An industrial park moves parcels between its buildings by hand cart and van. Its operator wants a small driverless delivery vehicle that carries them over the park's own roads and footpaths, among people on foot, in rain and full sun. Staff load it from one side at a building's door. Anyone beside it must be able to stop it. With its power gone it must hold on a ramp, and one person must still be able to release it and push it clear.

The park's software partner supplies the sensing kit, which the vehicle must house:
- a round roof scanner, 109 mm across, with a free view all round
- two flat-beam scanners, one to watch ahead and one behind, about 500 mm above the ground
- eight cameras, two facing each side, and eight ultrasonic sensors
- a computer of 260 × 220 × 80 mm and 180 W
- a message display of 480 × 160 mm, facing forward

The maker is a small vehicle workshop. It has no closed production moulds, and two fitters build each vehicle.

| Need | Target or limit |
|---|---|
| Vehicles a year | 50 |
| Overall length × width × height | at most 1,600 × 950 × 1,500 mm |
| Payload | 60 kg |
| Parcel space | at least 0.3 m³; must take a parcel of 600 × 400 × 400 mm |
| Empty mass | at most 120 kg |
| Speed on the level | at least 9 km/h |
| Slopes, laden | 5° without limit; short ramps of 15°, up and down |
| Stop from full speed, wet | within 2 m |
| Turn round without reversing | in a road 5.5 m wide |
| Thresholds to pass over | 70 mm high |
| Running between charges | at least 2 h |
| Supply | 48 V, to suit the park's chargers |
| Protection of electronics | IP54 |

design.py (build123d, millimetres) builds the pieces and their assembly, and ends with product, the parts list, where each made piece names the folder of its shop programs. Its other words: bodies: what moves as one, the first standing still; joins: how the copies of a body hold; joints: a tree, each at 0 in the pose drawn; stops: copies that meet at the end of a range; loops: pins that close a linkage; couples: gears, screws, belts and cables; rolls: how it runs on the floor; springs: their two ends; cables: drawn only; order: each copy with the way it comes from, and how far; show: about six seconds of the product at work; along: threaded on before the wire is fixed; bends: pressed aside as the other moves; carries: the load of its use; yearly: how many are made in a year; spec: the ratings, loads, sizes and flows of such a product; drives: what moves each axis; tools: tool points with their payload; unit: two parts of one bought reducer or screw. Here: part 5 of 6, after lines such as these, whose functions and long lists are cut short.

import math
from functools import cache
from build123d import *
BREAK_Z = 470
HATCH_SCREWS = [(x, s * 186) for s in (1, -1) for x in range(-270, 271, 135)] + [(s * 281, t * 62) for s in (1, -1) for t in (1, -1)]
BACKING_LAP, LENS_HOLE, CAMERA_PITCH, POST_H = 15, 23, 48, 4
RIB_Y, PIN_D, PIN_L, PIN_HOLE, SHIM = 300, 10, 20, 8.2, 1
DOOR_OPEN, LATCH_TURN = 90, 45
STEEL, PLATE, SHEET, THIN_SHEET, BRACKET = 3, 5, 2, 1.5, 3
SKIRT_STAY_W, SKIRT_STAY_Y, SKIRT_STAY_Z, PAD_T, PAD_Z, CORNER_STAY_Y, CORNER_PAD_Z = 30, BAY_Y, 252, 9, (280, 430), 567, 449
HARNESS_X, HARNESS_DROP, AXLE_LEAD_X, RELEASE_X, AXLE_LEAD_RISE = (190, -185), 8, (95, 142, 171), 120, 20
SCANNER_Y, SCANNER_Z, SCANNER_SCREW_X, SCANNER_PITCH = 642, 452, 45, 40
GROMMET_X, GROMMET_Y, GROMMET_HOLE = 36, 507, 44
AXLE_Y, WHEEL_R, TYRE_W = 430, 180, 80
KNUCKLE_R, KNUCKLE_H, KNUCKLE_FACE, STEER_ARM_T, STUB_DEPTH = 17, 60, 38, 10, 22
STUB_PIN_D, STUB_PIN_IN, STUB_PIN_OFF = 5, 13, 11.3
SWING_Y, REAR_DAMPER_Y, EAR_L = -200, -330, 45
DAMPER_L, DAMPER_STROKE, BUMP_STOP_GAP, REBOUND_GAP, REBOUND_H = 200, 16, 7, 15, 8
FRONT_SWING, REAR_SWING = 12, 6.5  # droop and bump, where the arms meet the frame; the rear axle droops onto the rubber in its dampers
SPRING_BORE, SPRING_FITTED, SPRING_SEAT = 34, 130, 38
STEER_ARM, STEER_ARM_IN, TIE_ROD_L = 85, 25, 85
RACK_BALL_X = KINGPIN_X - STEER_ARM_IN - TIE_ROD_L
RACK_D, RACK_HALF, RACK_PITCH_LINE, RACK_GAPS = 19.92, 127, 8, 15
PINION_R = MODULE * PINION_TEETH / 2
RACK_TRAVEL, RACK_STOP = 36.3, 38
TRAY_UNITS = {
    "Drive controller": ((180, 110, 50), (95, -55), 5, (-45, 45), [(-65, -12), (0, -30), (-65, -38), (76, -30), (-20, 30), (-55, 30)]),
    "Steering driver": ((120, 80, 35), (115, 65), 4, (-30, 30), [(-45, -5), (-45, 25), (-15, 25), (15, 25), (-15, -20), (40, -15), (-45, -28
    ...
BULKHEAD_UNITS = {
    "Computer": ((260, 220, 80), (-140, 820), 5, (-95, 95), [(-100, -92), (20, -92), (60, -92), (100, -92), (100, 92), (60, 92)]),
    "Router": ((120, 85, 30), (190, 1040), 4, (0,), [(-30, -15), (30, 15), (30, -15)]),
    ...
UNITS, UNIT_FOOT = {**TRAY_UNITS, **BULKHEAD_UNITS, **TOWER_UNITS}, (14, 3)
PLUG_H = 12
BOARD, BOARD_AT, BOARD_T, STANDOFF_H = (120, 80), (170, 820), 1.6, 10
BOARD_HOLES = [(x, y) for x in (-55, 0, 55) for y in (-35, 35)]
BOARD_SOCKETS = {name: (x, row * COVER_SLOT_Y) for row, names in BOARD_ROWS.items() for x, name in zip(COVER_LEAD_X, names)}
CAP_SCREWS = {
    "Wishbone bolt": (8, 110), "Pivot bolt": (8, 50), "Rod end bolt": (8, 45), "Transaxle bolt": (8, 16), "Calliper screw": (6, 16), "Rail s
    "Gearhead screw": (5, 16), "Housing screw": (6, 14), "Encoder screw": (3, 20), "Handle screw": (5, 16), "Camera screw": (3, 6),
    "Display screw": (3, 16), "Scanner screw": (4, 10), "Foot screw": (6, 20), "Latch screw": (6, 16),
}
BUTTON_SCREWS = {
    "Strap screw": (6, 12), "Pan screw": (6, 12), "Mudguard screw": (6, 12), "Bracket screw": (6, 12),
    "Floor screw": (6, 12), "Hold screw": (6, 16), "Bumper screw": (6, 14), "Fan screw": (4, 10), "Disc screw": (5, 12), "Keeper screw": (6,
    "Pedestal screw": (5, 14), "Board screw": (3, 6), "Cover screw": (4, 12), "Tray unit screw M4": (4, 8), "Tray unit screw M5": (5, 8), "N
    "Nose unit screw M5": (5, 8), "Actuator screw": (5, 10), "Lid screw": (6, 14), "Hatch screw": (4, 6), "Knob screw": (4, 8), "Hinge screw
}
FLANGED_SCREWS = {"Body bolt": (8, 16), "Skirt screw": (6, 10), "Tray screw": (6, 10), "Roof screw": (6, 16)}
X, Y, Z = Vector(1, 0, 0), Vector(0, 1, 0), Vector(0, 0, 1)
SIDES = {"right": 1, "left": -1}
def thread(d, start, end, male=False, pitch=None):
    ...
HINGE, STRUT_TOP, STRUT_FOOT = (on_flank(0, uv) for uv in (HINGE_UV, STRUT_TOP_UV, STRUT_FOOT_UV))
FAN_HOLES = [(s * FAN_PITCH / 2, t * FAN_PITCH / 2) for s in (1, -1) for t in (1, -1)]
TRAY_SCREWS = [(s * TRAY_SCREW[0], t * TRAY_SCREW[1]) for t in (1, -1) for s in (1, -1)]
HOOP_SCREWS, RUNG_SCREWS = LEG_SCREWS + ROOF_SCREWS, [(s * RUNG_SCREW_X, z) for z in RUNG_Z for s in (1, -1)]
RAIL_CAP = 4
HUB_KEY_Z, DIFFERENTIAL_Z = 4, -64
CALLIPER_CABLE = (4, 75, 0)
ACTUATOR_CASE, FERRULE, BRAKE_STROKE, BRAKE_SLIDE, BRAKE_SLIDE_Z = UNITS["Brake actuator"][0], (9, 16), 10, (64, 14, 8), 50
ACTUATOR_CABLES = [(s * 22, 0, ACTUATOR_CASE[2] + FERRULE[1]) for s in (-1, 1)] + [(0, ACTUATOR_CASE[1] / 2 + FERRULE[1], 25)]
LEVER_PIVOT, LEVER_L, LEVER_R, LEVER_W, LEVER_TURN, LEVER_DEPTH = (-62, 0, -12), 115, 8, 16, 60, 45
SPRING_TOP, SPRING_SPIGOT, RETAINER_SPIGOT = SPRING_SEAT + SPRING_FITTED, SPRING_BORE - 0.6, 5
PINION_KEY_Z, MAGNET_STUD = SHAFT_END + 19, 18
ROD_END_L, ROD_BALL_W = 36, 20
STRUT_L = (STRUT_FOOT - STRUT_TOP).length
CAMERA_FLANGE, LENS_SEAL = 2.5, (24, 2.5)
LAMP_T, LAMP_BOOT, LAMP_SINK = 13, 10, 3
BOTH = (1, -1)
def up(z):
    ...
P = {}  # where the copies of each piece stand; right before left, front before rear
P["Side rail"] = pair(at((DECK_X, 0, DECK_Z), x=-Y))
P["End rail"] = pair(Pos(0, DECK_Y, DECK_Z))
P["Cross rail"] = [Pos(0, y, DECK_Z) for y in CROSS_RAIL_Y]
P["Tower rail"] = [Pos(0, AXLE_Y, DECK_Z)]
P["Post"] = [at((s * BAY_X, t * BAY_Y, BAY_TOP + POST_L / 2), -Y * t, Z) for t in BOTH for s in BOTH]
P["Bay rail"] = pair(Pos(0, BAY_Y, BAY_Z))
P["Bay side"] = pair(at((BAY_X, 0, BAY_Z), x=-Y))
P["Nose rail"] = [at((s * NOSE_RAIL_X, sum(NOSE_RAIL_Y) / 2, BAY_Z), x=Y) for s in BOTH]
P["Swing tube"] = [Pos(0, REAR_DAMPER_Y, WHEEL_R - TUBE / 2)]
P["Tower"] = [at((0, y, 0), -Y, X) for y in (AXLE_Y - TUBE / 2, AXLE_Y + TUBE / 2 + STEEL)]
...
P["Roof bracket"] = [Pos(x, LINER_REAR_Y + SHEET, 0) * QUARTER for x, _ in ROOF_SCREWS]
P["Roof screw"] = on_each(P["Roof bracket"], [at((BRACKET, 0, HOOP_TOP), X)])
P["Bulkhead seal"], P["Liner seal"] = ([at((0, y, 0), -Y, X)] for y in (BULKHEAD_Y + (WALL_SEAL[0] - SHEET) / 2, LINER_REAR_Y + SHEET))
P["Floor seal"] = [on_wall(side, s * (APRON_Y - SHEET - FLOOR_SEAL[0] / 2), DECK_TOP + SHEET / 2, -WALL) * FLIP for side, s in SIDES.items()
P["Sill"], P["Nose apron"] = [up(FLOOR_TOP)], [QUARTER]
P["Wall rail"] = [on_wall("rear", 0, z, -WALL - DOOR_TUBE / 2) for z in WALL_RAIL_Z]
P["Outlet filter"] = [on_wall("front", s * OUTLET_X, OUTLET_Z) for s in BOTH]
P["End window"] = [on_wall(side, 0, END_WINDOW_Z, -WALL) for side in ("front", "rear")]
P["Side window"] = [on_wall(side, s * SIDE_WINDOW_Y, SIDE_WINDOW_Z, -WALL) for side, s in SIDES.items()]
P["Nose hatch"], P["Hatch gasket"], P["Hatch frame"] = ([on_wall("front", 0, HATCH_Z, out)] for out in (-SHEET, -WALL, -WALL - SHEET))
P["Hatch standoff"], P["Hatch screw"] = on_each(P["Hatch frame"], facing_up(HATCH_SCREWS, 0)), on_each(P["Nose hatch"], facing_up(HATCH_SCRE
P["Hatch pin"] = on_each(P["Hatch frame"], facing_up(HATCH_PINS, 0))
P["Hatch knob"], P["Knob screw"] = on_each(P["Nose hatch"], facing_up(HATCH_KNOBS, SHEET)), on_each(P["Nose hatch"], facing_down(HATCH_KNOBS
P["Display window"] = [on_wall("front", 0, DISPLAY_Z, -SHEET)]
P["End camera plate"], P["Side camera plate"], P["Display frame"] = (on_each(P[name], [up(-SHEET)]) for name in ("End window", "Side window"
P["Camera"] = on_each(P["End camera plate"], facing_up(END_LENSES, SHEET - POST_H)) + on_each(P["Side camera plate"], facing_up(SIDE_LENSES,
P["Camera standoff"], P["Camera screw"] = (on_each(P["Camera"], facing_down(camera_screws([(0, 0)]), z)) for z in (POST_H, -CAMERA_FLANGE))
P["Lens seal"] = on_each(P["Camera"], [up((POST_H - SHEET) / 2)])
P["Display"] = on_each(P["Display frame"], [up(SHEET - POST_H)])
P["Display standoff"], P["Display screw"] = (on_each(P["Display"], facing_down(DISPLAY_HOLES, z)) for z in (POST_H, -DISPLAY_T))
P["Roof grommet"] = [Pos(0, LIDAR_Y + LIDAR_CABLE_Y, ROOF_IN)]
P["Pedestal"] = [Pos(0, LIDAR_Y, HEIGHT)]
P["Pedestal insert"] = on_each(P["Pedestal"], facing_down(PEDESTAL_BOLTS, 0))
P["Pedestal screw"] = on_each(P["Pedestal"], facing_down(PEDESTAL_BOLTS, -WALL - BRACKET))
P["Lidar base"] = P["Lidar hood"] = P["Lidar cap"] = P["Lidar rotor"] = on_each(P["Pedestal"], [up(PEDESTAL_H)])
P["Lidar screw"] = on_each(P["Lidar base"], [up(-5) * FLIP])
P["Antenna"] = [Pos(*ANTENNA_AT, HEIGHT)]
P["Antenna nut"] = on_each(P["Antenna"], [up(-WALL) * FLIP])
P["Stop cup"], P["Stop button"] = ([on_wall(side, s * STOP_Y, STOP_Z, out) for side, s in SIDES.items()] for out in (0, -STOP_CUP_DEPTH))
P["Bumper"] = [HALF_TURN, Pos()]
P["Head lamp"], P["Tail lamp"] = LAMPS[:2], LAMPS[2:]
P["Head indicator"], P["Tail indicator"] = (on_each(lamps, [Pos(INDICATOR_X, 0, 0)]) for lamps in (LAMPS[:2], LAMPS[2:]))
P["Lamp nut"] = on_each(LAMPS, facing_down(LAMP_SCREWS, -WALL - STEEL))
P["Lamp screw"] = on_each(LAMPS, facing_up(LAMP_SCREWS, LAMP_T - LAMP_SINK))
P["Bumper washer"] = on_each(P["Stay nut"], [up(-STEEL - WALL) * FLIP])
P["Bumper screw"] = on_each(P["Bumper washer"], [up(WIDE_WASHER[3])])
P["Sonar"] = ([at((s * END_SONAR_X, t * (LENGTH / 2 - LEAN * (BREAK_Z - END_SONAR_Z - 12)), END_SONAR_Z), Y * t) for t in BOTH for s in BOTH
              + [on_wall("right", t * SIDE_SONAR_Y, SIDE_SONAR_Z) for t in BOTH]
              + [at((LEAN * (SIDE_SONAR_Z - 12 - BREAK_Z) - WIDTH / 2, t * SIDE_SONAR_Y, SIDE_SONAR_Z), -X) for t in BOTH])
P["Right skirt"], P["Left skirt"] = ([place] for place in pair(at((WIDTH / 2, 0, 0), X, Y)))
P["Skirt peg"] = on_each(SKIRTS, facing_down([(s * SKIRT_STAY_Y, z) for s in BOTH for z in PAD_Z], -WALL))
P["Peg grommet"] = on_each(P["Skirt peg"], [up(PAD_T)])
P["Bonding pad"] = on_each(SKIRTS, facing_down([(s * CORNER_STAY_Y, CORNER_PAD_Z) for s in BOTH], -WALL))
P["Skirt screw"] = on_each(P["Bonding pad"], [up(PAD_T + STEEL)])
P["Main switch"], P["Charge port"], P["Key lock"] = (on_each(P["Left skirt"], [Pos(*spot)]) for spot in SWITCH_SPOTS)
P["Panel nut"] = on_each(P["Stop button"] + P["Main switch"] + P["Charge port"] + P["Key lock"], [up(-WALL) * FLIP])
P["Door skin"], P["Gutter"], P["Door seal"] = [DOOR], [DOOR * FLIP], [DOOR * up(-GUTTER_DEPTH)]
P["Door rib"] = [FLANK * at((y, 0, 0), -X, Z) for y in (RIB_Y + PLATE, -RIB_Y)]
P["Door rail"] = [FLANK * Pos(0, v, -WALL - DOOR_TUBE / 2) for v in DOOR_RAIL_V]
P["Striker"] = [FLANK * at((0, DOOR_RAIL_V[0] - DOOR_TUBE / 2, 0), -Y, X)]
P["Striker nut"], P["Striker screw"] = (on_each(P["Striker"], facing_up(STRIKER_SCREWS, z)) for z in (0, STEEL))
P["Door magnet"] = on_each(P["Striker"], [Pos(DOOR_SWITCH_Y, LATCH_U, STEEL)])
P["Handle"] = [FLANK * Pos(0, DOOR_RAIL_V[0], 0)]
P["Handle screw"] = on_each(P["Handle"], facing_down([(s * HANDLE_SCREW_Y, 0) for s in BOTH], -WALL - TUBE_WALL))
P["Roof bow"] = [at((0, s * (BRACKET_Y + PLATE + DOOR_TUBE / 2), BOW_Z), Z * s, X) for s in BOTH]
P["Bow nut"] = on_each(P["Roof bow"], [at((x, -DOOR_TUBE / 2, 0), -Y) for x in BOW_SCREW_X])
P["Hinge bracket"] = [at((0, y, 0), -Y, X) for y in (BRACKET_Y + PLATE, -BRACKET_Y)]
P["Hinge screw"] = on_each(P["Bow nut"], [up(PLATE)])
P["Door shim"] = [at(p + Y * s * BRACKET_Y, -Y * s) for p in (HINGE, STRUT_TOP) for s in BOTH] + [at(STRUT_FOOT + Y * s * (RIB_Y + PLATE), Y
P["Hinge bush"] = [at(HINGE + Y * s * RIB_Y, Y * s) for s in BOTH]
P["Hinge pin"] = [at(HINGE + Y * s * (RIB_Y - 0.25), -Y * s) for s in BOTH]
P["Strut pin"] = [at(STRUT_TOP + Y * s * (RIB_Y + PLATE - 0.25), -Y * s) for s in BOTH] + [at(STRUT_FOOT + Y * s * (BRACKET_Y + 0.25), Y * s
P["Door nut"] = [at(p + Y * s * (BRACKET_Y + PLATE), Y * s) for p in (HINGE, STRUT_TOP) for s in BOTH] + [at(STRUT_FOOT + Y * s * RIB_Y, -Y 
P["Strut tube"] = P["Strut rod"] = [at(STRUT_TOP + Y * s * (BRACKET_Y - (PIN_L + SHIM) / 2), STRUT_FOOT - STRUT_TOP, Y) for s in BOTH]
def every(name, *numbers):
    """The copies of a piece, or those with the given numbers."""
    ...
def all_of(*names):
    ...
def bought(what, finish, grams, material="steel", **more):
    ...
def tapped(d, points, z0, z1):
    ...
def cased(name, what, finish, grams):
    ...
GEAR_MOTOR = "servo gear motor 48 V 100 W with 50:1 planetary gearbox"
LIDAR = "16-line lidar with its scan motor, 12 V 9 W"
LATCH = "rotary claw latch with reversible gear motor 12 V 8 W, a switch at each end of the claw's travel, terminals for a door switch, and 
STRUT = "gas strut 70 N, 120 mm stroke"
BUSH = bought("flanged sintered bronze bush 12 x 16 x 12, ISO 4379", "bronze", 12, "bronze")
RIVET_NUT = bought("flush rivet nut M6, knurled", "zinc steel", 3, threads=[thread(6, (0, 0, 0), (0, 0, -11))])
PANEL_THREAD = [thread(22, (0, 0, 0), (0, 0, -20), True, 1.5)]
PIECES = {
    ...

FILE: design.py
    "Steering stator": bought(GEAR_MOTOR, "black paint", 650), "Steering rotor": bought(GEAR_MOTOR, "steel", 220),
    "Steering encoder": bought("absolute magnetic encoder 5 V, 14 bit, sealed", "black plastic", 50, "plastic"),
    "Encoder magnet": bought("encoder magnet on an M5 stud", "steel", 11, threads=[thread(5, (0, 0, MAGNET_STUD), (0, 0, 0), True)]),
    "Tie rod socket": bought("tie rod with sealed axial ball joint M10 / M8", "zinc steel", 70, threads=[thread(10, (0, 0, RACK_HALF - RACK_BALL_X - 12), (0, 0, RACK_HALF - RACK_BALL_X), True)]),
    "Tie rod": bought("tie rod with sealed axial ball joint M10 / M8", "zinc steel", 55, threads=[thread(8, (0, 0, TIE_ROD_L - 18), (0, 0, 36), True)]),
    "Rod end": bought("rod end M8 with wide ball", "zinc steel", 32, threads=[thread(8, (-ROD_END_L, 0, 0), (-16, 0, 0))]), "Rod end ball": bought("rod end M8 with wide ball", "chrome", 16),
    "Rack wiper": bought("rod wiper 20 x 26 x 4", "black rubber", 2, "rubber NBR"), "Bump stop": bought("slit rubber bump stop for a 10 mm damper rod", "yellow rubber", 15, "rubber NR"),
    "Rack boot": bought("steering rack bellows, 30 mm cuffs, 50 to 135 long, with outer clamp ring", "black rubber", 20, "rubber CR"),
    "Boot tie": bought("cable tie 4.8 wide as boot clamp", "black plastic", 1, "PA6", flexible=True),
    "Strut tube": bought(STRUT, "black paint", 95), "Strut rod": bought(STRUT, "chrome", 70),
    "Door seal": bought("self-adhesive sponge rubber hollow seal 9 x 14, 2.5 m, under 30 N/m at 2 mm", "black rubber", 60, "rubber EPDM"),
    "Latch case": bought(LATCH, "black plastic", 230, "plastic"), "Latch bolt": bought(LATCH, "stainless steel", 45), "Door magnet": {"bought": "MAGNET 10x3"},
    "Door switch": bought("self-adhesive reed switch, sealed", "black plastic", 4, "plastic"),
    "Key lock": bought("key lock 22 mm that pulls a release cable", "chrome", 70, "zinc", threads=PANEL_THREAD),
    "Camera": bought("USB camera 5 V 1 W with M12 lens, sealed to IP67", "#565c5e plastic", 45, "aluminium"),
    "Display": bought("LED matrix display 5 V 20 W, 480 x 160", "black plastic", 620, "plastic"),
    "Sonar": bought("ultrasonic sensor 12 V 0.2 W in a rubber sleeve", "black rubber", 15, "rubber"),
    "Tail lamp": bought("LED tail lamp 12 V 3 W with indicator", "#e0101c plastic", 110, "plastic"), "Tail indicator": bought("LED tail lamp 12 V 3 W with indicator", "#ff9a1e plastic", 4, "plastic"),
    "Head lamp": bought("LED head lamp 12 V 6 W with indicator", "#e8eef2 plastic", 110, "plastic"), "Head indicator": bought("LED head lamp 12 V 6 W with indicator", "#ff9a1e plastic", 4, "plastic"),
    "Lidar base": bought(LIDAR, "#dfe3e6 paint", 380, "aluminium", threads=[thread(6.35, (0, 0, 0), (0, 0, 9), pitch=1.27)]),
    "Lidar hood": bought(LIDAR, "#0f6fa8 plastic", 50, "plastic"), "Lidar cap": bought(LIDAR, "#b9bdbf paint", 60, "aluminium"), "Lidar rotor": bought(LIDAR, "black plastic", 350, "aluminium"),
    "Antenna": bought("stub antenna for cellular and satellite signals, M12 stud", "black plastic", 25, "plastic", threads=[thread(12, (0, 0, -14), (0, 0, 0), True, 1)]),
    "Scanner": bought("single-line laser scanner 12 V 4 W", "black plastic", 250, "plastic", threads=tapped(4, [(0, s * SCANNER_PITCH / 2) for s in BOTH], 0, 9)),
    "Stop button": bought("emergency stop button 22 mm, two break contacts", "red plastic", 50, "plastic", threads=PANEL_THREAD),
    "Main switch": bought("battery main switch 60 V 100 A", "red plastic", 110, "plastic", threads=PANEL_THREAD),
    "Charge port": bought("charging socket 54.6 V 10 A with pilot contact and cap", "black plastic", 45, "plastic", threads=PANEL_THREAD),
    "Fan": bought("filter fan 80 mm 12 V 2 W, IP54", "black plastic", 90, "plastic", threads=tapped(4, FAN_HOLES, 0, 10)),
    "Outlet filter": bought("snap-in louvred outlet filter for a 92 mm opening, IP54", "white plastic", 45, "ABS"),
    "Grommet": bought("cable grommet for a 44 mm hole", "black rubber", 6, "rubber EPDM"),  # packed with sealing putty round its cables
    "Release grommet": bought("sealing grommet for two 5 mm cables in a 20 mm hole", "black rubber", 3, "rubber EPDM"),
    "Cover grommet": bought("split cable entry strip 104 x 14 for five 5 mm cables", "black rubber", 11, "rubber EPDM"), "Cover gasket": bought("self-adhesive closed-cell foam tape 3 x 2", "black rubber", 1, "foam"),
    "Roof grommet": bought("slit sealing grommet for a 20 mm hole", "black rubber", 3, "rubber EPDM"), "Lens seal": {"bought": "ORING {}x{}".format(*LENS_SEAL)},

    "Hatch gasket": bought("self-adhesive closed-cell foam tape 6 x 3", "black rubber", 5, "foam"), "Strap pad": bought("self-adhesive closed-cell foam strip 30 x 6", "black rubber", 8, "foam"),
    **{name: bought("self-adhesive closed-cell foam strip 15 x 8", "black rubber", grams, "foam") for name, grams in (("Bulkhead seal", 25), ("Liner seal", 17))},
    "Floor seal": bought("self-adhesive closed-cell foam strip 10 x 5", "black rubber", 1, "foam"),
    "Hatch knob": bought("mushroom knob 22 mm, M4", "white plastic", 4, "plastic", threads=tapped(4, [(0, 0)], 0, 8)),
    "Cable clip": bought("bonded tie mount with cable tie", "black plastic", 1, "PA6"), "Lead clip": bought("bonded stand-off tie mount with cable tie", "black plastic", 2, "PA6"),
    "Battery": bought("lithium battery 48 V 30 Ah with 60 A fuse, protection board with CAN, and thermistor, sealed", "#27466e paint", 13000, "aluminium"),
    **cased("Drive controller", "brushless motor controller 48 V, 35 A in and 70 A peak out, with CAN, safe torque off and brake output, sealed", "aluminium", 1100),
    **cased("Steering driver", "servo driver 48 V 10 A with CAN and safe torque off, sealed", "aluminium", 350),
    **cased("Fuse box", "fuse box 58 V with fuses of 40 A for the drives, 15 A for the converters, 5 A for the brake actuator, and 10 A with a blocking diode for the charger, sealed", "black plastic", 300),
    **cased("Contactor", "contactor 48 V 100 A with mirror contact, coil 12 V 4 W, sealed", "dark grey plastic", 380),
    **cased("Safety relay", "two-channel safety relay 12 V 2 W with force-guided contacts for 60 V 6 A and feedback loop, sealed", "yellow plastic", 220),
    **cased("Precharge unit", "precharge relay with 47 ohm 25 W resistor, coil 12 V, sealed", "aluminium", 60),
    **cased("Computer", "computer 19 V 180 W, eight cores and graphics processor, with heat sink and fan", "dark grey paint", 3600),
    **cased("Router", "cellular router 12 V 6 W", "black paint", 280),
    **cased("Positioning unit", "satellite and inertial positioning unit 12 V 3 W", "blue paint", 250),
    **cased("Converter 19 V", "DC converter 48 V to 19 V 12 A", "aluminium", 300),
    **cased("Converter 12 V", "DC converter 48 V to 12 V 10 A", "aluminium", 300),
    **cased("Converter 5 V", "DC converter 48 V to 5 V 10 A", "aluminium", 300),
    **cased("Sensor fuse box", "fuse box 12 V with four outputs of 2 A", "black plastic", 80),
    **cased("Connector panel", "connector panel with 14 keyed sockets", "grey plastic", 220),
    "Frame bush": BUSH, "Carrier bush": BUSH, "Swing bush": BUSH, "Kingpin bush": BUSH, **{name: RIVET_NUT for name in ("Rivet nut", "Hoop nut", "Rung nut", "Bow nut", "Striker nut")},
    "Kingpin screw": {"bought": "ISO4026 M6x8"}, "Stub pin": bought(f"slotted spring pin ISO 8752 {STUB_PIN_D} x {KNUCKLE_H}", "blackened steel", 6),
    "Hub bearing inner": {"bought": "BEARING 6204"}, "Hub bearing outer": {"bought": "BEARING 6204"},
    "Pinion bearing inner": {"bought": "BEARING 6805"}, "Pinion bearing outer": {"bought": "BEARING 6805"},
    "Grease nipple": bought("grease nipple DIN 71412 A M6", "zinc steel", 3, threads=[thread(6, (0, 0, -5.5), (0, 0, 0), True)]),
    "Hub key": bought("parallel key DIN 6885 A 6 x 6 x 32", "steel", 9), "Pinion key": bought("parallel key DIN 6885 A 5 x 5 x 25", "steel", 5),
    "Axle washer": bought("hardened washer 17 x 28 x 5", "zinc steel", 15), "Axle nut": {"bought": "ISO7040 M16"}, "Wheel bolt": {"bought": "ISO4017 M8x20"},
    **{name: {"bought": "ISO7040 M8"} for name in ("Wishbone nut", "Pivot nut", "Rod end nut")}, "Door nut": {"bought": "ISO4032 M8"}, "Tie rod nut": {"bought": "ISO4035 M8"},
    "Door shim": bought("hardened shim ring DIN 988 8 x 14 x 1", "steel", 1),
    "Antenna nut": bought("panel nut M12 x 1", "zinc steel", 4, threads=[thread(12, (0, 0, 0), (0, 0, 4), pitch=1)]),
    "Panel nut": bought("panel nut M22 x 1.5", "black plastic", 3, "plastic", threads=[thread(22, (0, 0, 0), (0, 0, 5), pitch=1.5)]),
    "Stay nut": {"bought": "CLINCH M6"}, "Strap nut": {"bought": "CLINCH M6"}, "Bracket nut": bought("self-clinching nut M8 with a knurled shank", "zinc steel", 4, threads=[thread(8, (0, 0, -0.9), (0, 0, 5.5))]),
    "Tab nut": {"bought": "CLINCH M6"}, "Actuator nut": {"bought": "CLINCH M5"}, "Cover nut": {"bought": "CLINCH M4"}, "Lamp nut": {"bought": "CLINCH M4"},
    **{f"{where} unit nut M{d}": {"bought": f"CLINCH M{d}"} for where in ("Tray", "Nose") for d in (4, 5)},
    "Rail insert": bought("ribbed threaded insert M6 for 20 mm square tube", "black plastic", 9, "PA6-GF30", threads=tapped(6, [(0, 0)], RAIL_CAP, -20)),
    "Hatch pin": bought("self-clinching pilot pin 4 x 12, knurled", "stainless steel", 1),
    "Standoff": {"bought": f"STANDOFF M3x{STANDOFF_H}"}, "Pedestal insert": {"bought": "INSERT M5x8"},
    **{f"{name} standoff": {"bought": f"STANDOFF M{d}x{POST_H}"} for name, d in (("Camera", 3), ("Display", 3), ("Hatch", 4))},
    **{name: bought("large washer ISO 7094 M6", "zinc steel", 5) for name in ("Hold washer", "Bumper washer", "Keeper washer")},
    "Skirt peg": bought("bonding fastener 38 mm with an 8 mm barbed peg", "black plastic", 4, "PA6"), "Peg grommet": bought("mounting grommet 8 x 14 for 3 mm sheet", "black rubber", 2, "rubber EPDM"),
    **{name: bought(f"flanged screw {'DIN 6921' if d == 8 else 'ISO 7380-2'} M{d} x {length}", "zinc steel", 13 if d == 8 else 5, threads=[thread(d, (0, 0, -length), (0, 0, 0), True)])
       for name, (d, length) in FLANGED_SCREWS.items()},
    "Bonding pad": bought("bonding fastener 38 mm with M6 collar", "stainless steel", 14, threads=[thread(6, (0, 0, PAD_T), (0, 0, 0.8))]),
    **{name: bought(f"shoulder screw ISO 7379 {PIN_D} x {length}, M8", "blackened steel", 28, threads=[thread(8, (0, 0, -length - 13.25), (0, 0, -length - 0.25), True)])
       for name, length in (("Hinge pin", PLATE + PIN_L), ("Strut pin", PIN_L))},
    "Lidar screw": bought("socket screw 1/4-20 x 1/2", "stainless steel", 5, threads=[thread(6.35, (0, 0, -12.7), (0, 0, 0), True, 1.27)]),
    **{name: {"bought": f"ISO4762 M{d}x{length}"} for name, (d, length) in CAP_SCREWS.items()},
    **{name: {"bought": f"ISO7380 M{d}x{length}"} for name, (d, length) in BUTTON_SCREWS.items()},
}

CORNERS, COILS = ["front right", "front left", "rear right", "rear left"], all_of("Spring", "Rear spring")


def halves(*numbers):
    """The two half sleeves of each of these pivots."""
    return [n for k in numbers for n in (2 * k - 1, 2 * k)]


def pivot_set(*numbers):
    return every("Short sleeve", *halves(*numbers)) + every("Pivot bolt", *numbers) + every("Pivot nut", *numbers)


def wheel_set(k):
    return [f"Rim-{k}", f"Tyre-{k}", f"Hub cap-{k}", *four("Wheel bolt", k)]


def two(name, k):
    return every(name, 2 * k - 1, 2 * k)


def four(name, k):
    return two(name, 2 * k - 1) + two(name, 2 * k)


def joint(name, kind, on, where, axis, **more):
    return {"name": name, "type": kind, "on": on, "moves": name, "at": list(where.position if isinstance(where, Location) else where), "axis": list(axis), **more}


RACK_RATIO = math.radians(PINION_R)
STEERING_LOCK = round(RACK_TRAVEL / RACK_RATIO, 1)

BODIES = {
    "frame": ["Side rail-1"],
    "swing frame": [*all_of("Trailing arm", "Swing tube", "Swing boss", "Swing bush", "Transaxle case", "Transaxle bolt", "Drive motor housing", "Drive stator", "Drive brake", "Drive encoder",
                            "Axle bearing", "Gear bearing", "Axle seal"), *every("Ear", 9, 10), *pivot_set(9, 10), *every("Lead clip", 1, 2, 3, 4)],
    "drive": ["Differential-1"], "countershaft": ["Countershaft-1"], "drive rotor": ["Drive rotor-1"],
    "steering": all_of("Pinion", "Pinion key", "Steering output", "Encoder magnet", "Pinion bearing inner"), "steering rotor": ["Steering rotor-1"], "rack": all_of("Rack", "Tie rod socket"),
    "door": [*all_of("Door skin", "Door rib", "Door rail", "Striker", "Striker nut", "Striker screw", "Handle", "Handle screw", "Hinge bush", "Door magnet"),
             *every("Strut pin", 3, 4), *every("Door shim", 5, 6), *every("Door nut", 5, 6), *every("Sonar", 5, 6)],
    "latch": ["Latch bolt-1"], "lidar": ["Lidar rotor-1"], "front brake": ["Brake slide-1"], "brake release": ["Release lever-1"],
}
JOINTS = [
    joint("swing frame", "hinge", "frame", (0, SWING_Y, WHEEL_R), -X, range=[-REAR_SWING, REAR_SWING], holds_by="load"),  # the coil springs balance the wheel's load
    joint("drive", "hinge", "swing frame", AXLE * up(DIFFERENTIAL_Z), -X),
    joint("countershaft", "hinge", "swing frame", P["Countershaft"][0] * up(DIFFERENTIAL_Z), -X),
    joint("drive rotor", "hinge", "swing frame", P["Drive rotor"][0], -X),
    joint("steering", "hinge", "frame", P["Pinion"][0], Z, range=[-STEERING_LOCK, STEERING_LOCK]),
    joint("steering rotor", "hinge", "frame", GEARHEAD * up(120), Z),
    joint("rack", "slide", "frame", P["Rack"][0], -X),
    joint("front brake", "slide", "frame", P["Brake slide"][0] * up(BRAKE_SLIDE_Z), -Y, range=[0, BRAKE_STROKE]),
    joint("brake release", "hinge", "frame", P["Release lever"][0], Y, range=[0, LEVER_TURN], holds_by="hand"),
    joint("latch", "hinge", "frame", P["Latch bolt"][0], Y, range=[0, LATCH_TURN]),
    joint("door", "hinge", "frame", HINGE, -Y, range=[0, DOOR_OPEN], after={"latch": LATCH_TURN}, holds_by=["Strut tube-1", "Strut rod-1"]),  # the gas in both struts holds it open, and lets it fall shut from 19 degrees
    joint("lidar", "hinge", "frame", P["Lidar rotor"][0], Z),
]
LOOPS, SPRINGS = [], []
for k, (side, s) in enumerate(SIDES.items(), 1):
    lower, upper, carrier, kingpin, tie = (f"{side} {part}" for part in ("lower wishbone", "upper wishbone", "carrier", "kingpin", "tie rod"))
    for name, n in ((lower, 2 * k - 1), (upper, 2 * k)):
        BODIES[name] = [*two("Wishbone cheek", n), f"Wishbone web-{n}", f"Wishbone plate-{n}", *two("Long sleeve", n), f"Wishbone bolt-{n}", f"Wishbone nut-{n}", *pivot_set(n)]
    BODIES[upper] += pivot_set(6 + k)
    BODIES[carrier] = [f"Carrier-{k}", f"Kingpin-{k}", f"Keeper washer-{k}", f"Keeper screw-{k}", *two("Kingpin screw", k), *two("Carrier bush", 2 * k - 1), *two("Carrier bush", 2 * k)]
    BODIES[kingpin] = [*(f"{name}-{k}" for name in ("Knuckle", "Stub axle", "Stub pin", "Bearing spacer", "Axle washer", "Axle nut", "Rod end ball", "Rod end bolt", "Rod end nut", "Grease nipple", "Calliper")),
                       *two("Kingpin bush", k), *two("Hub bearing inner", k), *two("Calliper screw", k)]
    BODIES[tie] = [f"Tie rod-{k}", f"Tie rod nut-{k}", f"Rod end-{k}"]
    BODIES[f"front {side} wheel"] = [f"Front hub-{k}", f"Brake disc-{k}", *four("Disc screw", k), *two("Hub bearing outer", k), *wheel_set(k)]
    BODIES[f"rear {side} wheel"] = [f"{side.title()} half shaft-1", f"Rear hub-{k}", f"Hub key-{k}", f"Axle washer-{k + 2}", f"Axle nut-{k + 2}", *wheel_set(k + 2)]
    BODIES[f"strut tube {k}"], BODIES[f"strut rod {k}"] = [f"Strut tube-{k}"], [f"Strut rod-{k}"]
    strut = P["Strut tube"][k - 1]
    JOINTS += [
        joint(upper, "hinge", "frame", WISHBONES[2 * k - 1], -Y * s, range=[-FRONT_SWING, FRONT_SWING], holds_by="load"),  # the coil spring balances the wheel's load
        joint(lower, "hinge", "frame", WISHBONES[2 * k - 2], -Y * s),
        joint(carrier, "hinge", upper, OUTER_PIVOTS[2 * k - 1], -Y * s),
        joint(kingpin, "hinge", carrier, KNUCKLES[k - 1], Z),
        joint(tie, "ball", "rack", TIE_RODS[k - 1], X * s),
        joint(f"front {side} wheel", "hinge", kingpin, WHEELS[k - 1], -X),
        joint(f"rear {side} wheel", "hinge", "swing frame", WHEELS[k + 1], -X),
        joint(f"strut tube {k}", "hinge", "frame", strut, -Y),
        joint(f"strut rod {k}", "slide", f"strut tube {k}", strut, (STRUT_FOOT - STRUT_TOP).normalized()),
    ]
    LOOPS += [
        {"between": [lower, carrier], "at": list(OUTER_PIVOTS[2 * k - 2].position), "axis": list(Y)},
        {"between": [tie, kingpin], "at": list(ROD_ENDS[k - 1].position), "axis": list(Z), "type": "ball"},
        {"between": [f"strut rod {k}", "door"], "at": list((strut * up(STRUT_L)).position), "axis": list(Y)},
    ]
for k, (corner, arm) in enumerate(zip(CORNERS, ("right upper wishbone", "left upper wishbone", "swing frame", "swing frame")), 1):
    top, barrel, place = f"{corner} damper rod", f"{corner} damper", DAMPERS[k - 1]
    BODIES[top], BODIES[barrel] = [f"Damper rod-{k}", f"Spring retainer-{k}", f"Bump stop-{k}", f"Rebound stop-{k}"], [f"Damper body-{k}"]
    JOINTS += [joint(top, "hinge", "frame", UPPER_EYES[k - 1], DAMPER_AXES[k - 1]), joint(barrel, "slide", top, place * up(DAMPER_L / 2), Z)]
    LOOPS.append({"between": [barrel, arm], "at": list(place.position), "axis": list(DAMPER_AXES[k - 1])})
    SPRINGS.append({"copy": COILS[k - 1], "from": [barrel, list((place * up(SPRING_SEAT)).position)], "to": [top, list((place * up(SPRING_TOP)).position)]})


def link(kind, name, other, pairs):
    return [[f"{name}-{a}", f"{other}-{b}", kind] for a, b in pairs]


def in_turn(kind, name, other, each=1):
    """Joins the copies of one piece to those of another in their order, so many to each."""
    return link(kind, name, other, [(k + 1, k // each + 1) for k in range(len(P[name]))])


ACROSS, CAMERA_PLATES = [(1, 1), (1, 2), (2, 1), (2, 2)], all_of("End camera plate", "Side camera plate")
STAY_LAMPS = (2, 1, 3, 4)  # the lamp on each bumper stay
JOINS = [
    # MIG fillet and mitre welds in the steel frame, wishbones and swing frame; pins in the jigs hold the pivots in line
    *link("weld", "Side rail", "End rail", ACROSS), *link("weld", "Cross rail", "Side rail", ACROSS + [(3, 1), (3, 2)]), *link("weld", "Tower rail", "Side rail", ACROSS[:2]),
    *in_turn("weld", "Post", "Cross rail", 2), *in_turn("weld", "Post", "Bay rail", 2), *link("weld", "Bay rail", "Bay side", ACROSS),
    *in_turn("weld", "Nose rail", "Bay rail", 2), *in_turn("weld", "Nose rail", "Tower", 2), *in_turn("weld", "Tower", "Tower rail", 2), *link("weld", "Steering plate", "Nose rail", ACROSS[:2]),
    *link("weld", "Pivot tube", "Tower", [(k, t) for k in range(1, 5) for t in (1, 2)]),
    *link("weld", "Tower beam", "Tower post", ACROSS), *link("weld", "Tower post", "Tower", ACROSS), *link("weld", "Tower beam", "Tower", ACROSS),
    *link("weld", "Ear", "Post", [(1, 3), (2, 3), (3, 4), (4, 4)]), *link("weld", "Ear", "Cross rail", [(k, 3) for k in range(5, 9)]), *link("weld", "Ear", "Swing tube", [(9, 1), (10, 1)]),
    *in_turn("weld", "Bumper brace", "Bumper stay"), *in_turn("weld", "Brace foot", "Bumper brace"), *in_turn("weld", "Bumper stay", "End rail", 2),
    *in_turn("weld", "Stay rib", "Bumper brace"), *in_turn("weld", "Stay rib", "End rail", 2), *in_turn("weld", "Skirt stay", "Side rail", 2), *in_turn("weld", "Corner stay", "Side rail", 2),
    *in_turn("weld", "Tray tab", "Post"), *link("weld", "Stop pad", "Post", [(1, 3), (2, 4)]), *in_turn("weld", "Wishbone cheek", "Wishbone plate", 2),
    *in_turn("weld", "Wishbone cheek", "Wishbone web", 2), *in_turn("weld", "Trailing arm", "Swing tube", 2), *in_turn("weld", "Swing boss", "Trailing arm"),
    # TIG welds in the aluminium hoops and door frame
    *in_turn("weld", "Hoop foot", "Hoop", 2), *in_turn("weld", "Rung", "Hoop", 2), *in_turn("weld", "Lidar arm", "Hoop"), *link("weld", "Door rail", "Door rib", ACROSS),
    # Rivet nuts, and self-clinching nuts and standoffs
    *[[f"Rivet nut-{k}", host, "crimp"] for k, (host, _) in enumerate(RIVET_NUTS, 1)], *in_turn("crimp", "Hoop nut", "Hoop", len(HOOP_SCREWS)), *in_turn("crimp", "Rung nut", "Rung", 2),
    *in_turn("crimp", "Bow nut", "Roof bow", 2), *in_turn("crimp", "Striker nut", "Door rail", 2),
    *in_turn("press", "Stay nut", "Brace foot"), *in_turn("press", "Strap nut", "Battery strap", 2), *in_turn("press", "Bracket nut", "Shell bracket"), *in_turn("press", "Standoff", "Bulkhead", len(BOARD_HOLES)),
    *link("press", "Lamp nut", "Bumper stay", [(n, k) for k, lamp in enumerate(STAY_LAMPS, 1) for n in (2 * lamp - 1, 2 * lamp)]),
    *in_turn("press", "Tab nut", "Tray tab"), *in_turn("press", "Hatch pin", "Hatch frame", 2), *[[copy, "Tower-2", "press"] for copy in every("Actuator nut")],
    *[[copy, "Power tray-1", "press"] for copy in all_of("Tray unit nut M4", "Tray unit nut M5")], *[[copy, "Bulkhead-1", "press"] for copy in all_of("Nose unit nut M4", "Nose unit nut M5", "Cover nut")],
    *in_turn("press", "Display standoff", "Display frame", 4), *in_turn("press", "Hatch standoff", "Hatch frame", len(HATCH_SCREWS)),
    *[[copy, CAMERA_PLATES[k // 4], "press"] for k, copy in enumerate(every("Camera standoff"))],
    # The knurled inserts are melted into their bosses
    *in_turn("press", "Pedestal insert", "Pedestal", 3),
    # Press fits
    *in_turn("press", "Frame bush", "Pivot tube", 2), *in_turn("press", "Carrier bush", "Carrier", 4), *in_turn("press", "Swing bush", "Swing boss", 2), *in_turn("press", "Kingpin bush", "Knuckle", 2),
    *in_turn("press", "Stub axle", "Knuckle"), *in_turn("press", "Stub pin", "Knuckle"), *in_turn("press", "Hub bearing outer", "Front hub", 2), *in_turn("press", "Rack bush", "Rack housing", 2), *in_turn("press", "Hinge bush", "Door rib"),
    *link("press", "Hub cap", "Front hub", [(1, 1), (2, 2)]), *link("press", "Hub cap", "Rear hub", [(3, 1), (4, 2)]), *in_turn("press", "Rack wiper", "Rack bush"),
    *in_turn("press", "Pinion bearing outer", "Rack housing"), *in_turn("press", "Pinion bearing inner", "Pinion"), *in_turn("press", "Rail insert", "Cargo rail", 2),
    # Boots, pegs and filters
    *in_turn("clamp", "Boot tie", "Rack boot"), *in_turn("snap", "Skirt peg", "Peg grommet"), *in_turn("snap", "Outlet filter", "Shell", 2),
    # Rubber that grips by its own stretch; the sensors' sleeves also have a lip behind the wall
    *in_turn("press", "Bump stop", "Damper rod"), *in_turn("press", "Rack boot", "Rack bush"),

    *link("press", "Sonar", "Bumper", [(1, 1), (2, 1), (3, 2), (4, 2)]), *link("press", "Sonar", "Door skin", [(5, 1), (6, 1)]), *link("press", "Sonar", "Shell", [(7, 1), (8, 1)]),
    # Self-adhesive seals and pads
    ["Cover gasket-1", "Board cover-1", "glue"], ["Hatch gasket-1", "Hatch frame-1", "glue"], ["Door seal-1", "Gutter-1", "glue"], *in_turn("glue", "Strap pad", "Battery strap"),
    *[[copy, "Shell-1", "glue"] for copy in all_of("Bulkhead seal", "Liner seal", "Floor seal")], ["Door switch-1", "Latch case-1", "glue"],
    # Elastic polyurethane adhesive on primer, its bond line not drawn; the roof bows are bonded with the door shimmed in its opening, and the skirts' pegs with the skirt shimmed on the frame
    *[[copy, "Shell-1", "glue"] for copy in [*CAMERA_PLATES, *all_of("Shell bracket", "Hatch frame", "Stop cup", "Gutter", "Roof bow", "Roof bracket", "Wall rail", "Sill", "Nose apron")]], ["Display frame-1", "Nose hatch-1", "glue"],
    *in_turn("glue", "Cargo rail", "Liner", 2), ["Door magnet-1", "Striker-1", "glue"],
    *link("glue", "Cable clip", "Cross rail", [(n, k + 1) for n, (_, k) in enumerate(CLIPPED, 1)]), [every("Cable clip")[-1], "End rail-2", "glue"],
    *link("glue", "Lead clip", "Swing tube", [(k, 1) for k in (1, 2, 3, 4)]), *link("glue", "Lead clip", "Cross rail", [(k, 2) for k in (5, 6, 7)]),
    *in_turn("glue", "End window", "End camera plate"), *in_turn("glue", "Side window", "Side camera plate"), ["Display window-1", "Display frame-1", "glue"],
    *[[copy, "Door skin-1", "glue"] for copy in all_of("Door rib", "Door rail")],
    *[[copy, f"{side.title()} skirt-1", "glue"] for k, side in enumerate(SIDES, 1) for copy in two("Bonding pad", k) + four("Skirt peg", k)],
]


def put(copies, way=None, travel=100, **more):
    copies = [copies] if isinstance(copies, str) else list(copies)
    return {"put": copies, **({"from": [round(v, 5) for v in way], "travel": travel} if way else {}), **more}


def fit(name, travel, *numbers, sign=1):
    """Steps that bring copies in along their own z, those that come the same way together."""
    ways = {}
    for copy in every(name, *numbers):
        place = P[name][int(copy.rpartition("-")[2]) - 1]
        ways.setdefault(tuple(round(v, 5) + 0 for v in Plane(place).z_dir * sign), []).append(copy)
    return [put(copies, way, travel) for way, copies in ways.items()]


def fit_singly(name, travel, *numbers):
    return [step for k in numbers or range(1, len(P[name]) + 1) for step in fit(name, travel, k)]


def group(name, *steps):
    return {"group": name, "steps": list(steps)}


def front_corner(k, s):
    lower, upper, out = 2 * k - 1, 2 * k, X * s
    bearing = lambda n: [f"Hub bearing inner-{n}", f"Hub bearing outer-{n}"]
    return [
        *[step for n in (lower, upper) for step in (group(f"wishbone {n}", put(f"Wishbone web-{n}"), *fit("Wishbone cheek", 60, 2 * n - 1, 2 * n), put(f"Wishbone plate-{n}", -Z, 30)), put(f"@wishbone {n}", out, 150))],
        *fit("Wishbone bolt", 120, lower, upper), *fit("Wishbone nut", 30, lower, upper), *coil_over(k, out),
        group(f"knuckle {k}", put(f"Knuckle-{k}"), *fit("Kingpin bush", 20, lower, upper), put(f"Stub axle-{k}", out, 30), put(f"Stub pin-{k}", Z, 70), *fit("Grease nipple", 15, k)),
        group(f"carrier {k}", put(f"Carrier-{k}"), *fit("Carrier bush", 20, *range(4 * k - 3, 4 * k + 1)), *fit("Short sleeve", 20, *halves(lower, upper)), put(f"@knuckle {k}", out, 60),
              put(f"Kingpin-{k}", Z, 135), *fit("Kingpin screw", 15, lower, upper), *fit("Keeper washer", 15, k), *fit("Keeper screw", 20, k)),
        put(f"@carrier {k}", out, 80), *fit("Pivot bolt", 60, lower, upper), *fit("Pivot nut", 30, lower, upper),
        group(f"hub {k}", put(f"Front hub-{k}"), put(bearing(lower), -out, 30), put(f"Bearing spacer-{k}", out, 50), put(bearing(upper), out, 30), put(f"Brake disc-{k}", -out, 30), put(four("Disc screw", k), -out, 20)),
        put(f"@hub {k}", out, 80), put(f"Axle washer-{k}", out, 40), put(f"Axle nut-{k}", out, 40), put(f"Calliper-{k}", Y, 60), *fit("Calliper screw", 20, lower, upper),
    ]


def bumper_corner(k, t, s):
    lamp = STAY_LAMPS[k - 1]
    return [group(f"foot {k}", put(f"Brace foot-{k}"), *fit("Stay nut", 15, k)),
            group(f"stay {k}", put(f"Bumper stay-{k}"), *fit("Lamp nut", 15, 2 * lamp - 1, 2 * lamp), put(f"Bumper brace-{k}", -Y * t, 50), put(f"@foot {k}", -Z, 30)),
            put(f"@stay {k}", -Z, 50), put(f"Stay rib-{k}", path=[[10 * s, 0, 0], [0, 0, -80]])]


def coil_over(k, way):
    retainer = put(f"Spring retainer-{k}", path=[[0, 0, -4.5], [round(v, 5) for v in Plane(DAMPERS[k - 1]).x_dir * -60]])  # with the spring drawn down in a compressor
    return [group(f"coil-over {k}", put([f"Damper body-{k}", f"Damper rod-{k}", f"Rebound stop-{k}"]), put(f"Bump stop-{k}", X, 40), put(COILS[k - 1], Z, 190), retainer, *fit("Short sleeve", 20, *halves(6 + k, 10 + k))),
            put(f"@coil-over {k}", way, 100), *fit_singly("Pivot bolt", 60, 6 + k, 10 + k), *fit_singly("Pivot nut", 30, 6 + k, 10 + k)]


ORDER = [
    # The frame is welded, coated, and given its nuts and bushes
    put("Side rail-1"), put(all_of("Cross rail", "Tower rail"), -X, 50), put("Side rail-2", -X, 50), put("End rail-1", Y, 50), put("End rail-2", -Y, 50),
    put(every("Post"), -Z, 50), put(every("Bay rail"), -Z, 50), put("Bay side-1", X, 50), put("Bay side-2", -X, 50), put(every("Nose rail"), Y, 50), put("Steering plate-1", Z, 50),
    *[step for k, (x, y) in enumerate(TRAY_SCREWS, 1) for step in (group(f"tab {k}", put(f"Tray tab-{k}"), *fit("Tab nut", 15, k)), put(f"@tab {k}", path=[[-x / 3, -y / 3, 0], [0, 0, -260]]))], *fit("Stop pad", 30),
    put("Tower-1", -Z, 420), group("tower box", put("Tower post-1"), put(every("Tower beam"), -X, 30), put("Tower post-2", -X, 30)), put("@tower box", Y, 50),
    group("front tower", put("Tower-2"), *fit("Actuator nut", 15)), put("@front tower", Y, 50), put(every("Pivot tube"), Y, 100), put(every("Ear", 1, 2, 3, 4), -Y, 50), put(every("Ear", 5, 6, 7, 8), -Z, 50),
    *[step for k, (t, s) in enumerate(((t, s) for t in BOTH for s in BOTH), 1) for step in bumper_corner(k, t, s)],
    put(all_of("Skirt stay", "Corner stay"), -Z, 40), *fit("Rivet nut", 20), *fit("Peg grommet", 20), *fit("Frame bush", 20), *fit("Long sleeve", 50),
    *[put(copy, path=[[0, 0, -30], [0, -60 * t, 0], [0, 0, -330]]) for t, copies in ((1, every("Cable clip", 1, 4)), (-1, every("Cable clip", 2, 5) + every("Lead clip", 5, 6, 7))) for copy in copies],
    *fit_singly("Cable clip", 60, 3, 6, 7),
    # Rear axle
    group("transaxle", put(all_of("Transaxle case", "Differential", "Countershaft", "Right half shaft", "Left half shaft", "Drive motor housing", "Drive stator", "Drive rotor", "Drive brake", "Drive encoder",
                                  "Axle bearing", "Gear bearing", "Axle seal"))),
    group("swing frame", put("Swing tube-1"), put(every("Ear", 9, 10), Z, 50), put("Trailing arm-1", X, 50), put("Trailing arm-2", -X, 50), *fit("Swing boss", 40), *fit("Swing bush", 20), *fit("Short sleeve", 20, *halves(5, 6)), *fit("Lead clip", 60, 1, 2, 3, 4),
          put("@transaxle", -Y, 150), *fit("Transaxle bolt", 25), put(every("Hub key"), Z, 30), *fit("Rear hub", 80), *fit("Axle washer", 40, 3, 4), *fit("Axle nut", 40, 3, 4)),
    put("@swing frame", -Z, 250), *fit("Pivot bolt", 60, 5, 6), *fit("Pivot nut", 30, 5, 6), *coil_over(3, Y), *coil_over(4, Y),
    # Front suspension and steering
    *front_corner(1, 1), *front_corner(2, -1), put(all_of("Brake actuator", "Brake slide"), Y, 60), *fit("Actuator screw", 90),
    group("gear motor", put(all_of("Steering gearhead", "Steering output", "Steering stator", "Steering rotor")), put("Pinion key-1", Y, 30), put("Pinion-1", -Z, 50), put("Encoder magnet-1", -Z, 20)),
    group("steering gear", put("Rack housing-1"), put(all_of("Pinion bearing inner", "Pinion bearing outer"), Z, 60), *fit("Rack bush", 30), put("Rack-1", X, 230), *fit("Rack wiper", 50), put("@gear motor", Z, 60), *fit("Gearhead screw", 25),
          *[step for k, s in ((1, 1), (2, -1)) for step in (put([f"Tie rod socket-{k}", f"Tie rod-{k}"], X * s, 30), put(f"Rack boot-{k}", X * s, 170), put(f"Boot tie-{k}", in_place="tied"), put(f"Tie rod nut-{k}", X * s, 40),
                                                            put([f"Rod end-{k}", f"Rod end ball-{k}"], X * s, 40))]),
    put("@steering gear", Z, 350), *fit("Housing screw", 25), *fit("Rod end bolt", 55), *fit("Rod end nut", 30), put("Steering encoder-1", -Z, 50), *fit("Encoder screw", 30),
    # Battery bay
    group("power tray", put("Power tray-1"), *fit("Tray unit nut M4", 15), *fit("Tray unit nut M5", 15), put(all_of(*TRAY_UNITS), Z, 50), *fit("Tray unit screw M4", 20), *fit("Tray unit screw M5", 20)),
    *[group(f"strap {k}", put(f"Battery strap-{k}"), *fit("Strap nut", 15, 2 * k - 1, 2 * k), *fit("Strap pad", 140, k)) for k in (1, 2)],
    group("battery", put("Belly pan-1"), put("Battery tray-1", Z, 30), put("Battery-1", Z, 50), put("@strap 1", Z, 140), put("@strap 2", Z, 140), *fit("Strap screw", 20)),
    put("@battery", -Z, 150), *fit("Pan screw", 20),
    put(every("Mudguard", 1, 3), X - Z * 0.4, 150), put(every("Mudguard", 2, 4), -X - Z * 0.4, 150), *fit("Mudguard screw", 20),
    # Deck, hold and nose bay
    *[step for k, way in ((1, Y), (2, -Y)) for step in (group(f"scanner {k}", put(f"Scanner bracket-{k}"), put(f"Scanner-{k}", Z, 60), *fit("Scanner screw", 20, 2 * k - 1, 2 * k)), put(f"@scanner {k}", way, 120))],
    *fit("Bracket screw", 20),
    group("floor", put("Floor-1"), *fit("Fan", 30), *fit("Fan screw", 20), *fit("Grommet", 20), *fit("Release grommet", 20)), put("@floor", Z, 60), *fit("Floor screw", 20), put("@power tray", Z, 170), *fit("Tray screw", 20), *fit("Floor lid", 20), *fit("Lid screw", 20),
    put(all_of("Latch case", "Latch bolt"), Z, 50), *fit("Latch screw", 25), *fit("Door switch", 20),
    *[group(f"hoop {k}", put(f"Hoop-{k}"), put(two("Hoop foot", k), -Z, 30), put(two("Rung", k), Y, 40), *([put("Lidar arm-1", Y, 30)] if k == 1 else []),
            *fit("Hoop nut", 20, *range(6 * k - 5, 6 * k + 1)), *fit("Rung nut", 20, *range(4 * k - 3, 4 * k + 1))) for k in (1, 2)],
    put("@hoop 1", Z, 80), put("@hoop 2", Z, 80), *fit_singly("Foot screw", 30),
    group("bulkhead", put("Bulkhead-1"), *fit("Standoff", 20, sign=-1), *fit("Nose unit nut M4", 15), *fit("Nose unit nut M5", 15), *fit("Cover nut", 15),
          put(all_of(*BULKHEAD_UNITS, "Controller board"), Y, 50), *fit("Nose unit screw M4", 20), *fit("Nose unit screw M5", 20), *fit("Board screw", 15)),
    *[group(f"cargo rail {k}", put(f"Cargo rail-{k}"), *fit("Rail insert", 30, 2 * k - 1, 2 * k)) for k in (1, 2)],
    group("liner", put("Liner-1"), put("@cargo rail 1", X, 60), put("@cargo rail 2", X, 60)),
    put("@bulkhead", path=[[0, -3, 0], [0, 0, 9], [0, -200, 0]]), put("@liner", Z, 700), *fit("Hold washer", 15), *fit("Hold screw", 25), *fit("Rail screw", 55),
    # The board is plugged in before its cover is screwed down
    group("board cover", put("Board cover-1"), put("Cover gasket-1", -Y, 15)), put("@board cover", Y, 60), *fit("Cover screw", 20), *fit("Cover grommet", 15),
    # The shell is fitted out on a bench, lowered over the chassis, and plugged in through the nose hatch, where the two release cables are hooked in too
    group("door", put("Door rail-1"), put("Door rib-1", Y, 30), put("Door rib-2", -Y, 30), put("Door rail-2", X, 50), *fit("Striker nut", 20), *fit("Hinge bush", 30), *fit("Door skin", 50), *fit("Handle", 30),
          *fit("Handle screw", 40), *fit("Striker", 50), *fit("Striker screw", 50), *fit("Door magnet", 15), *fit("Sonar", 40, 5, 6)),
    *[group(f"bow {k}", put(f"Roof bow-{k}"), *fit("Bow nut", 20, 2 * k - 1, 2 * k), put(f"Hinge bracket-{k}", -Y * s, 30), *fit("Hinge screw", 25, 2 * k - 1, 2 * k)) for k, s in ((1, 1), (2, -1))],
    *[group(f"camera plate {k}", put(plate), *fit("Camera standoff", 15, *range(4 * k - 3, 4 * k + 1), sign=-1), *fit("Lens seal", 20, 2 * k - 1, 2 * k, sign=-1),
            *fit("Camera", 30, 2 * k - 1, 2 * k, sign=-1), *fit("Camera screw", 40, *range(4 * k - 3, 4 * k + 1))) for k, plate in enumerate(CAMERA_PLATES, 1)],
    group("hatch frame", put("Hatch frame-1"), *fit("Hatch standoff", 15, sign=-1), *fit("Hatch pin", 15, sign=-1), *fit("Hatch gasket", 15)),
    group("nose hatch", put("Display frame-1"), *fit("Display standoff", 15, sign=-1), *fit("Nose hatch", 20), *fit("Display window", 20), *fit("Display", 30, sign=-1), *fit("Display screw", 30),
          *fit("Hatch knob", 20), *fit("Knob screw", 15)),
    group("lidar", put("Pedestal-1"), *fit("Pedestal insert", 15), put(all_of("Lidar base", "Lidar hood", "Lidar cap", "Lidar rotor"), Z, 30), *fit("Lidar screw", 70)),
    *[group(f"bracket {k}", put(f"Shell bracket-{k}"), *fit("Bracket nut", 15, k)) for k in range(1, 9)],
    group("shell", put("Shell-1"), put(every("Wall rail"), path=[[0, 40, 0], [0, 0, -450]]), put(all_of("Lever base", "Release lever"), path=[[60, 0, 0], [0, 0, -350]]), *fit("Lever screw", 20),
          *[put(f"@bracket {k}", -Z, 50) for k in range(1, 9)], *fit("Gutter", 50), *fit("Door seal", 40), put("@bow 1", -Z, 60), put("@bow 2", -Z, 60),
          *[put(f"@camera plate {k}", way, 50) for k, way in enumerate((-Y, Y, -X, X), 1)], put("@hatch frame", -Y, 50), *fit("End window", 30), *fit("Side window", 30),
          *fit("Outlet filter", 30), put(every("Roof bracket"), -Z, 50), put(all_of("Bulkhead seal", "Liner seal"), in_place="wound"), *fit("Floor seal", 20),
          put("Nose apron-1", -Y, 110), *fit("Roof grommet", 20), *fit("Antenna", 30), *fit("Antenna nut", 20),
          *fit("Stop cup", 50, sign=-1), *fit("Stop button", 80), *fit("Panel nut", 60, 1, 2), *fit("Sonar", 40, 7, 8), *fit("Door shim", 15, 1, 2, 3, 4),
          put("@door", turn={"at": list(HINGE), "axis": list(-Y), "angle": DOOR_OPEN}, path=[[-5, 0, 0], [0, 0, -130], [205, 0, 0]]), *fit("Hinge pin", 50), *fit("Door shim", 15, 5, 6),
          *[put([f"Strut tube-{k}", f"Strut rod-{k}"], -X, 150) for k in (1, 2)], *fit("Strut pin", 40), *fit("Door nut", 14), put("Sill-1", -X, 60)),
    put("@shell", Z, 750), *fit_singly("Body bolt", 260, 1, 2, 3, 4), *fit_singly("Body bolt", 30, 5, 6, 7, 8),
    # The roof screws are driven through the open door, the pedestal's through the nose hatch
    *fit("Roof screw", 25),
    put("@lidar", Z, 30), *[put(copy, path=[[0, 0, -40], [0, 80, 0], [0, 0, -280], [0, 180, 0]]) for copy in every("Pedestal screw")], put("@nose hatch", Y, 60), *fit("Hatch screw", 15),
    # Bumpers, skirts and wheels
    put("Bumper-1", Y, 100), put("Bumper-2", -Y, 100), *fit("Bumper washer", 15), *fit("Bumper screw", 25), *fit("Sonar", 40, 1, 2, 3, 4),
    *[put([f"{end} lamp-{k}", f"{end} indicator-{k}"], way, 30) for end, way in (("Head", Y), ("Tail", -Y)) for k in (1, 2)], *fit("Lamp screw", 30),
    group("right skirt", put("Right skirt-1"), *fit("Bonding pad", 20, 1, 2), *fit("Skirt peg", 20, 1, 2, 3, 4)), put("@right skirt", X, 50),
    group("left skirt", put("Left skirt-1"), *fit("Bonding pad", 20, 3, 4), *fit("Skirt peg", 20, 5, 6, 7, 8), *fit("Main switch", 60), *fit("Charge port", 60), *fit("Key lock", 60), *fit("Panel nut", 60, 3, 4, 5)),
    put("@left skirt", -X, 80), *fit_singly("Skirt screw", 190),
    *[put([f"Rim-{k}", f"Tyre-{k}"], X * s, 160) for k, s in zip(range(1, 5), BOTH * 2)], *fit("Wheel bolt", 40), *fit("Hub cap", 40),
]

# Supply rails
#   48 V: battery, main switch and fuse box on 6 mm2. The 40 A fuse feeds the contactor, and that the drive controller (35 A) and the steering driver (5 A); the 15 A fuse the three converters;
#     the 5 A fuse the front brake actuator (1.7 A, 3.5 peak), through a contact of the safety relay.
#   54.6 V, 8 A: charging socket on 2.5 mm2, through its own 10 A fuse and a blocking diode to the main switch, so its pins are dead. The battery reports charge, temperature and its limits over CAN.
#   19 V, 12 A: computer.
#   12 V, 10 A: the sensor fuse box (1.4 A), with a lead of its own to each scanner, the router and the positioning unit; and the controller board (4 A), and from it, through five resettable fuses,
#     the safety relay, the contactor's coil, the latch, lamps, fans, ultrasonic sensors and lidar.
#    5 V, 10 A: display and cameras, through the connector panel.
# Drive motor and its encoder: drive controller. Their leads, the brake's lead and its release cable loop past the swing frame's pivot.
# Steering motor, its encoder and the pinion's absolute encoder: steering driver. Both drivers and the brake actuator take their commands over CAN from the controller board.
#   The board has a tilt sensor of its own, and keeps side slope and bend together under 0.25 g: it slows the drive, and holds the steering back until the speed allows the bend.
# Motor brake, 48 V 0.5 A: the drive controller's brake output, through a contact of the safety relay. Its spring applies it.
# Front brakes: the actuator's own driver sets the pull in the two cables, from none to the whole of its spring's; without power the spring runs the screw back and applies them.
# Stop buttons, wired in series: one break contact of each feeds the safety relay and the contactor's coil through the board, the other goes to the relay direct. The relay then opens both brakes' leads, both drivers' safe torque off
#   inputs and the contactor's coil, whatever the program does or the motor generates. The charging socket's pilot contact and, at the connector panel, the release lever's switch lie in the same loop.
# Start: the board's output COIL pulls in the safety relay, if the contactor's mirror contact shows it open, and with it the precharge unit, which fills the drivers' 4 mF through 47 ohm (1.2 A, 0.19 s).
#   The contactor's coil has an output and a lead of its own, MAIN, in series with a contact of the relay. The board closes it a second later, and only if the drive controller reads its bus
#   within 5 V of the battery: 85 A of inrush at most.
# Door: an H-bridge on the board runs the latch's motor both ways. The reed switch, whose two cores pass through the latch's terminals and lead, and the switches for claw open and claw shut
#   each have an input. The claw shuts when the reed finds the door home, and the board holds the safety relay off until door and claw are both shut.
# Without power: the key lock pulls the claw open, and with it the way to the fuses; the release lever, worked standing beside the vehicle, lifts all three brakes for as long as it is held.
# Cameras, lidar, display, stop buttons and side sensors leave the shell by the connector panel; the door's lead follows the gooseneck to the hinge's axis.
# Each cable is one sleeve that holds feed, return and signal cores; where cameras, sensors or lamps are drawn in a chain, their own leads run side by side in it
# The long runs and the axle's leads have their clips; the short ones are tied to each other every 150 to 200, and those ties aren't drawn


def cable(d, colour, *points, leaves=None, bend=3.3):
    """A cable along straight runs, with round bends of so many diameters' radius. leaves: the corner after which it lies on another body, that body, and the reach of the free loop there."""
    points, body = [Vector(p) for p in points], "frame"
    ways = [(b - a).normalized() for a, b in zip(points, points[1:])]
    through = [(body, points[0], ways[0])]
    for k, (corner, before, after) in enumerate(zip(points[1:], ways, ways[1:]), 1):
        half = math.radians(before.get_angle(after)) / 2
        if leaves and k == leaves[0]:
            through += [(body, corner - before * leaves[2], before), (body := leaves[1], corner + after * leaves[2], after)]
        elif half > 0.001:
            radius = bend * d
            reach, middle = radius * math.tan(half), corner + (after - before).normalized() * radius * (1 / math.cos(half) - 1)
            through += [(body, corner - before * reach, before), (body, middle, (before + after).normalized()), (body, corner + after * reach, after)]
    through.append((body, points[-1], ways[-1]))
    return {"d": d, "finish": f"{colour} rubber", "through": [[on, [round(v, 2) for v in p], [round(v, 4) for v in way]] for on, p, way in through]}


def spot(name, k, *local):
    return (P[name][k - 1] * Pos(*local)).position


def socket(name, k, aside=0):
    (_, _, t), _, _, _, sockets = UNITS[name]
    return spot(name, 1, sockets[k][0] + aside, sockets[k][1], t + PLUG_H)


def header(name):
    return spot("Controller board", 1, *BOARD_SOCKETS[name], BOARD_T)


def relay(k):
    return socket("Safety relay", k)


def panel(k):
    return socket("Connector panel", k)


def high(p, z):
    return Vector(p.X, p.Y, z)


def ahead(p, y):
    return Vector(p.X, y, p.Z)


def beside(p, x):
    return Vector(x, p.Y, p.Z)


def over(a, b, z, *via):
    """From a socket that faces up to another, at the height z."""
    return [a, high(a, z), *[(x, y, z) for x, y in via], high(b, z), b]


def into(b, y):
    return [ahead(b, y), b]


def across(a, b, y, *via):
    """From a socket that faces along the vehicle to another, in the plane y."""
    return [a, ahead(a, y), *[(x, y, z) for x, z in via], *into(b, y)]


def to_axle(d, colour, start, end, *via):
    loop_y, loop_z, top, x = SWING_Y, WHEEL_R + AXLE_LEAD_RISE, BREAK_Z - AXLE_LEAD_RISE, end.X
    return cable(d, colour, start, high(start, top), *[(x, y, top) for y in (*via, loop_y)], (x, loop_y, loop_z), (x, REAR_DAMPER_Y - 20, loop_z), (x, REAR_DAMPER_Y - 70, end.Z), end,
                 leaves=(3 + len(via), "swing frame", 60))


BRAKE_LOOP_Y = 615

def to_calliper(k, side):
    """A free loop forward of the axle, 325 long; at full lock and droop its two stops are 275 apart, and it bends no tighter than 45."""
    start, end, s = spot("Brake actuator", 1, *ACTUATOR_CABLES[k - 1]), spot("Calliper", k, *CALLIPER_CABLE), SIDES[side]
    return cable(5, "black", start, ahead(start, BRAKE_LOOP_Y), (s * 100, BRAKE_LOOP_Y, start.Z), beside(end, s * 180), end, leaves=(3, f"{side} kingpin", 70), bend=10)


def to_nose(x, dy, z, end, y):
    """Through the tower's window and up a grommet, then to a socket in the nose."""
    return [(x, AXLE_Y - 45, z), (x, GROMMET_Y + dy, z), (x, GROMMET_Y + dy, 545), (x, y, 600), *into(end, y)]


def bumper_harness(t, lamps, first):
    """Sensor, lamp, lamp, sensor: one chain across a bumper; returns it and its free end."""
    sonars, y = [spot("Sonar", first + k, 0, 0, -24) for k in (0, 1)], t * 652
    backs = [spot(lamps, k, 0, 0, -LAMP_BOOT) for k in (1, 2)]
    backs.sort(key=lambda p: -p.X)
    links = [cable(4, "black", *across(a + Z * 2.3, b - Z * 2.2, y)) for a, b in zip(sonars, backs)] + [cable(4, "black", *across(backs[0] + Z * 2.2, backs[1] + Z * 2.2, y))]
    return links, sonars[1] - Z * 2.3


CAMERA_PLUGS = [spot("Camera", k, 0, 0, -32) for k in range(1, 9)]
SONAR_PLUGS = [spot("Sonar", k, 0, 0, -24) for k in range(1, 9)]
SWITCH_END, PORT_END, STOP_END = spot("Main switch", 1, 0, 0, -50), spot("Charge port", 1, 0, 0, -40), spot("Stop button", 2, 0, 0, -45)
STOP_LINK = [spot("Stop button", k, 0, y, -45) for k, y in ((1, 0), (2, 6))]  # from the right button to the left one
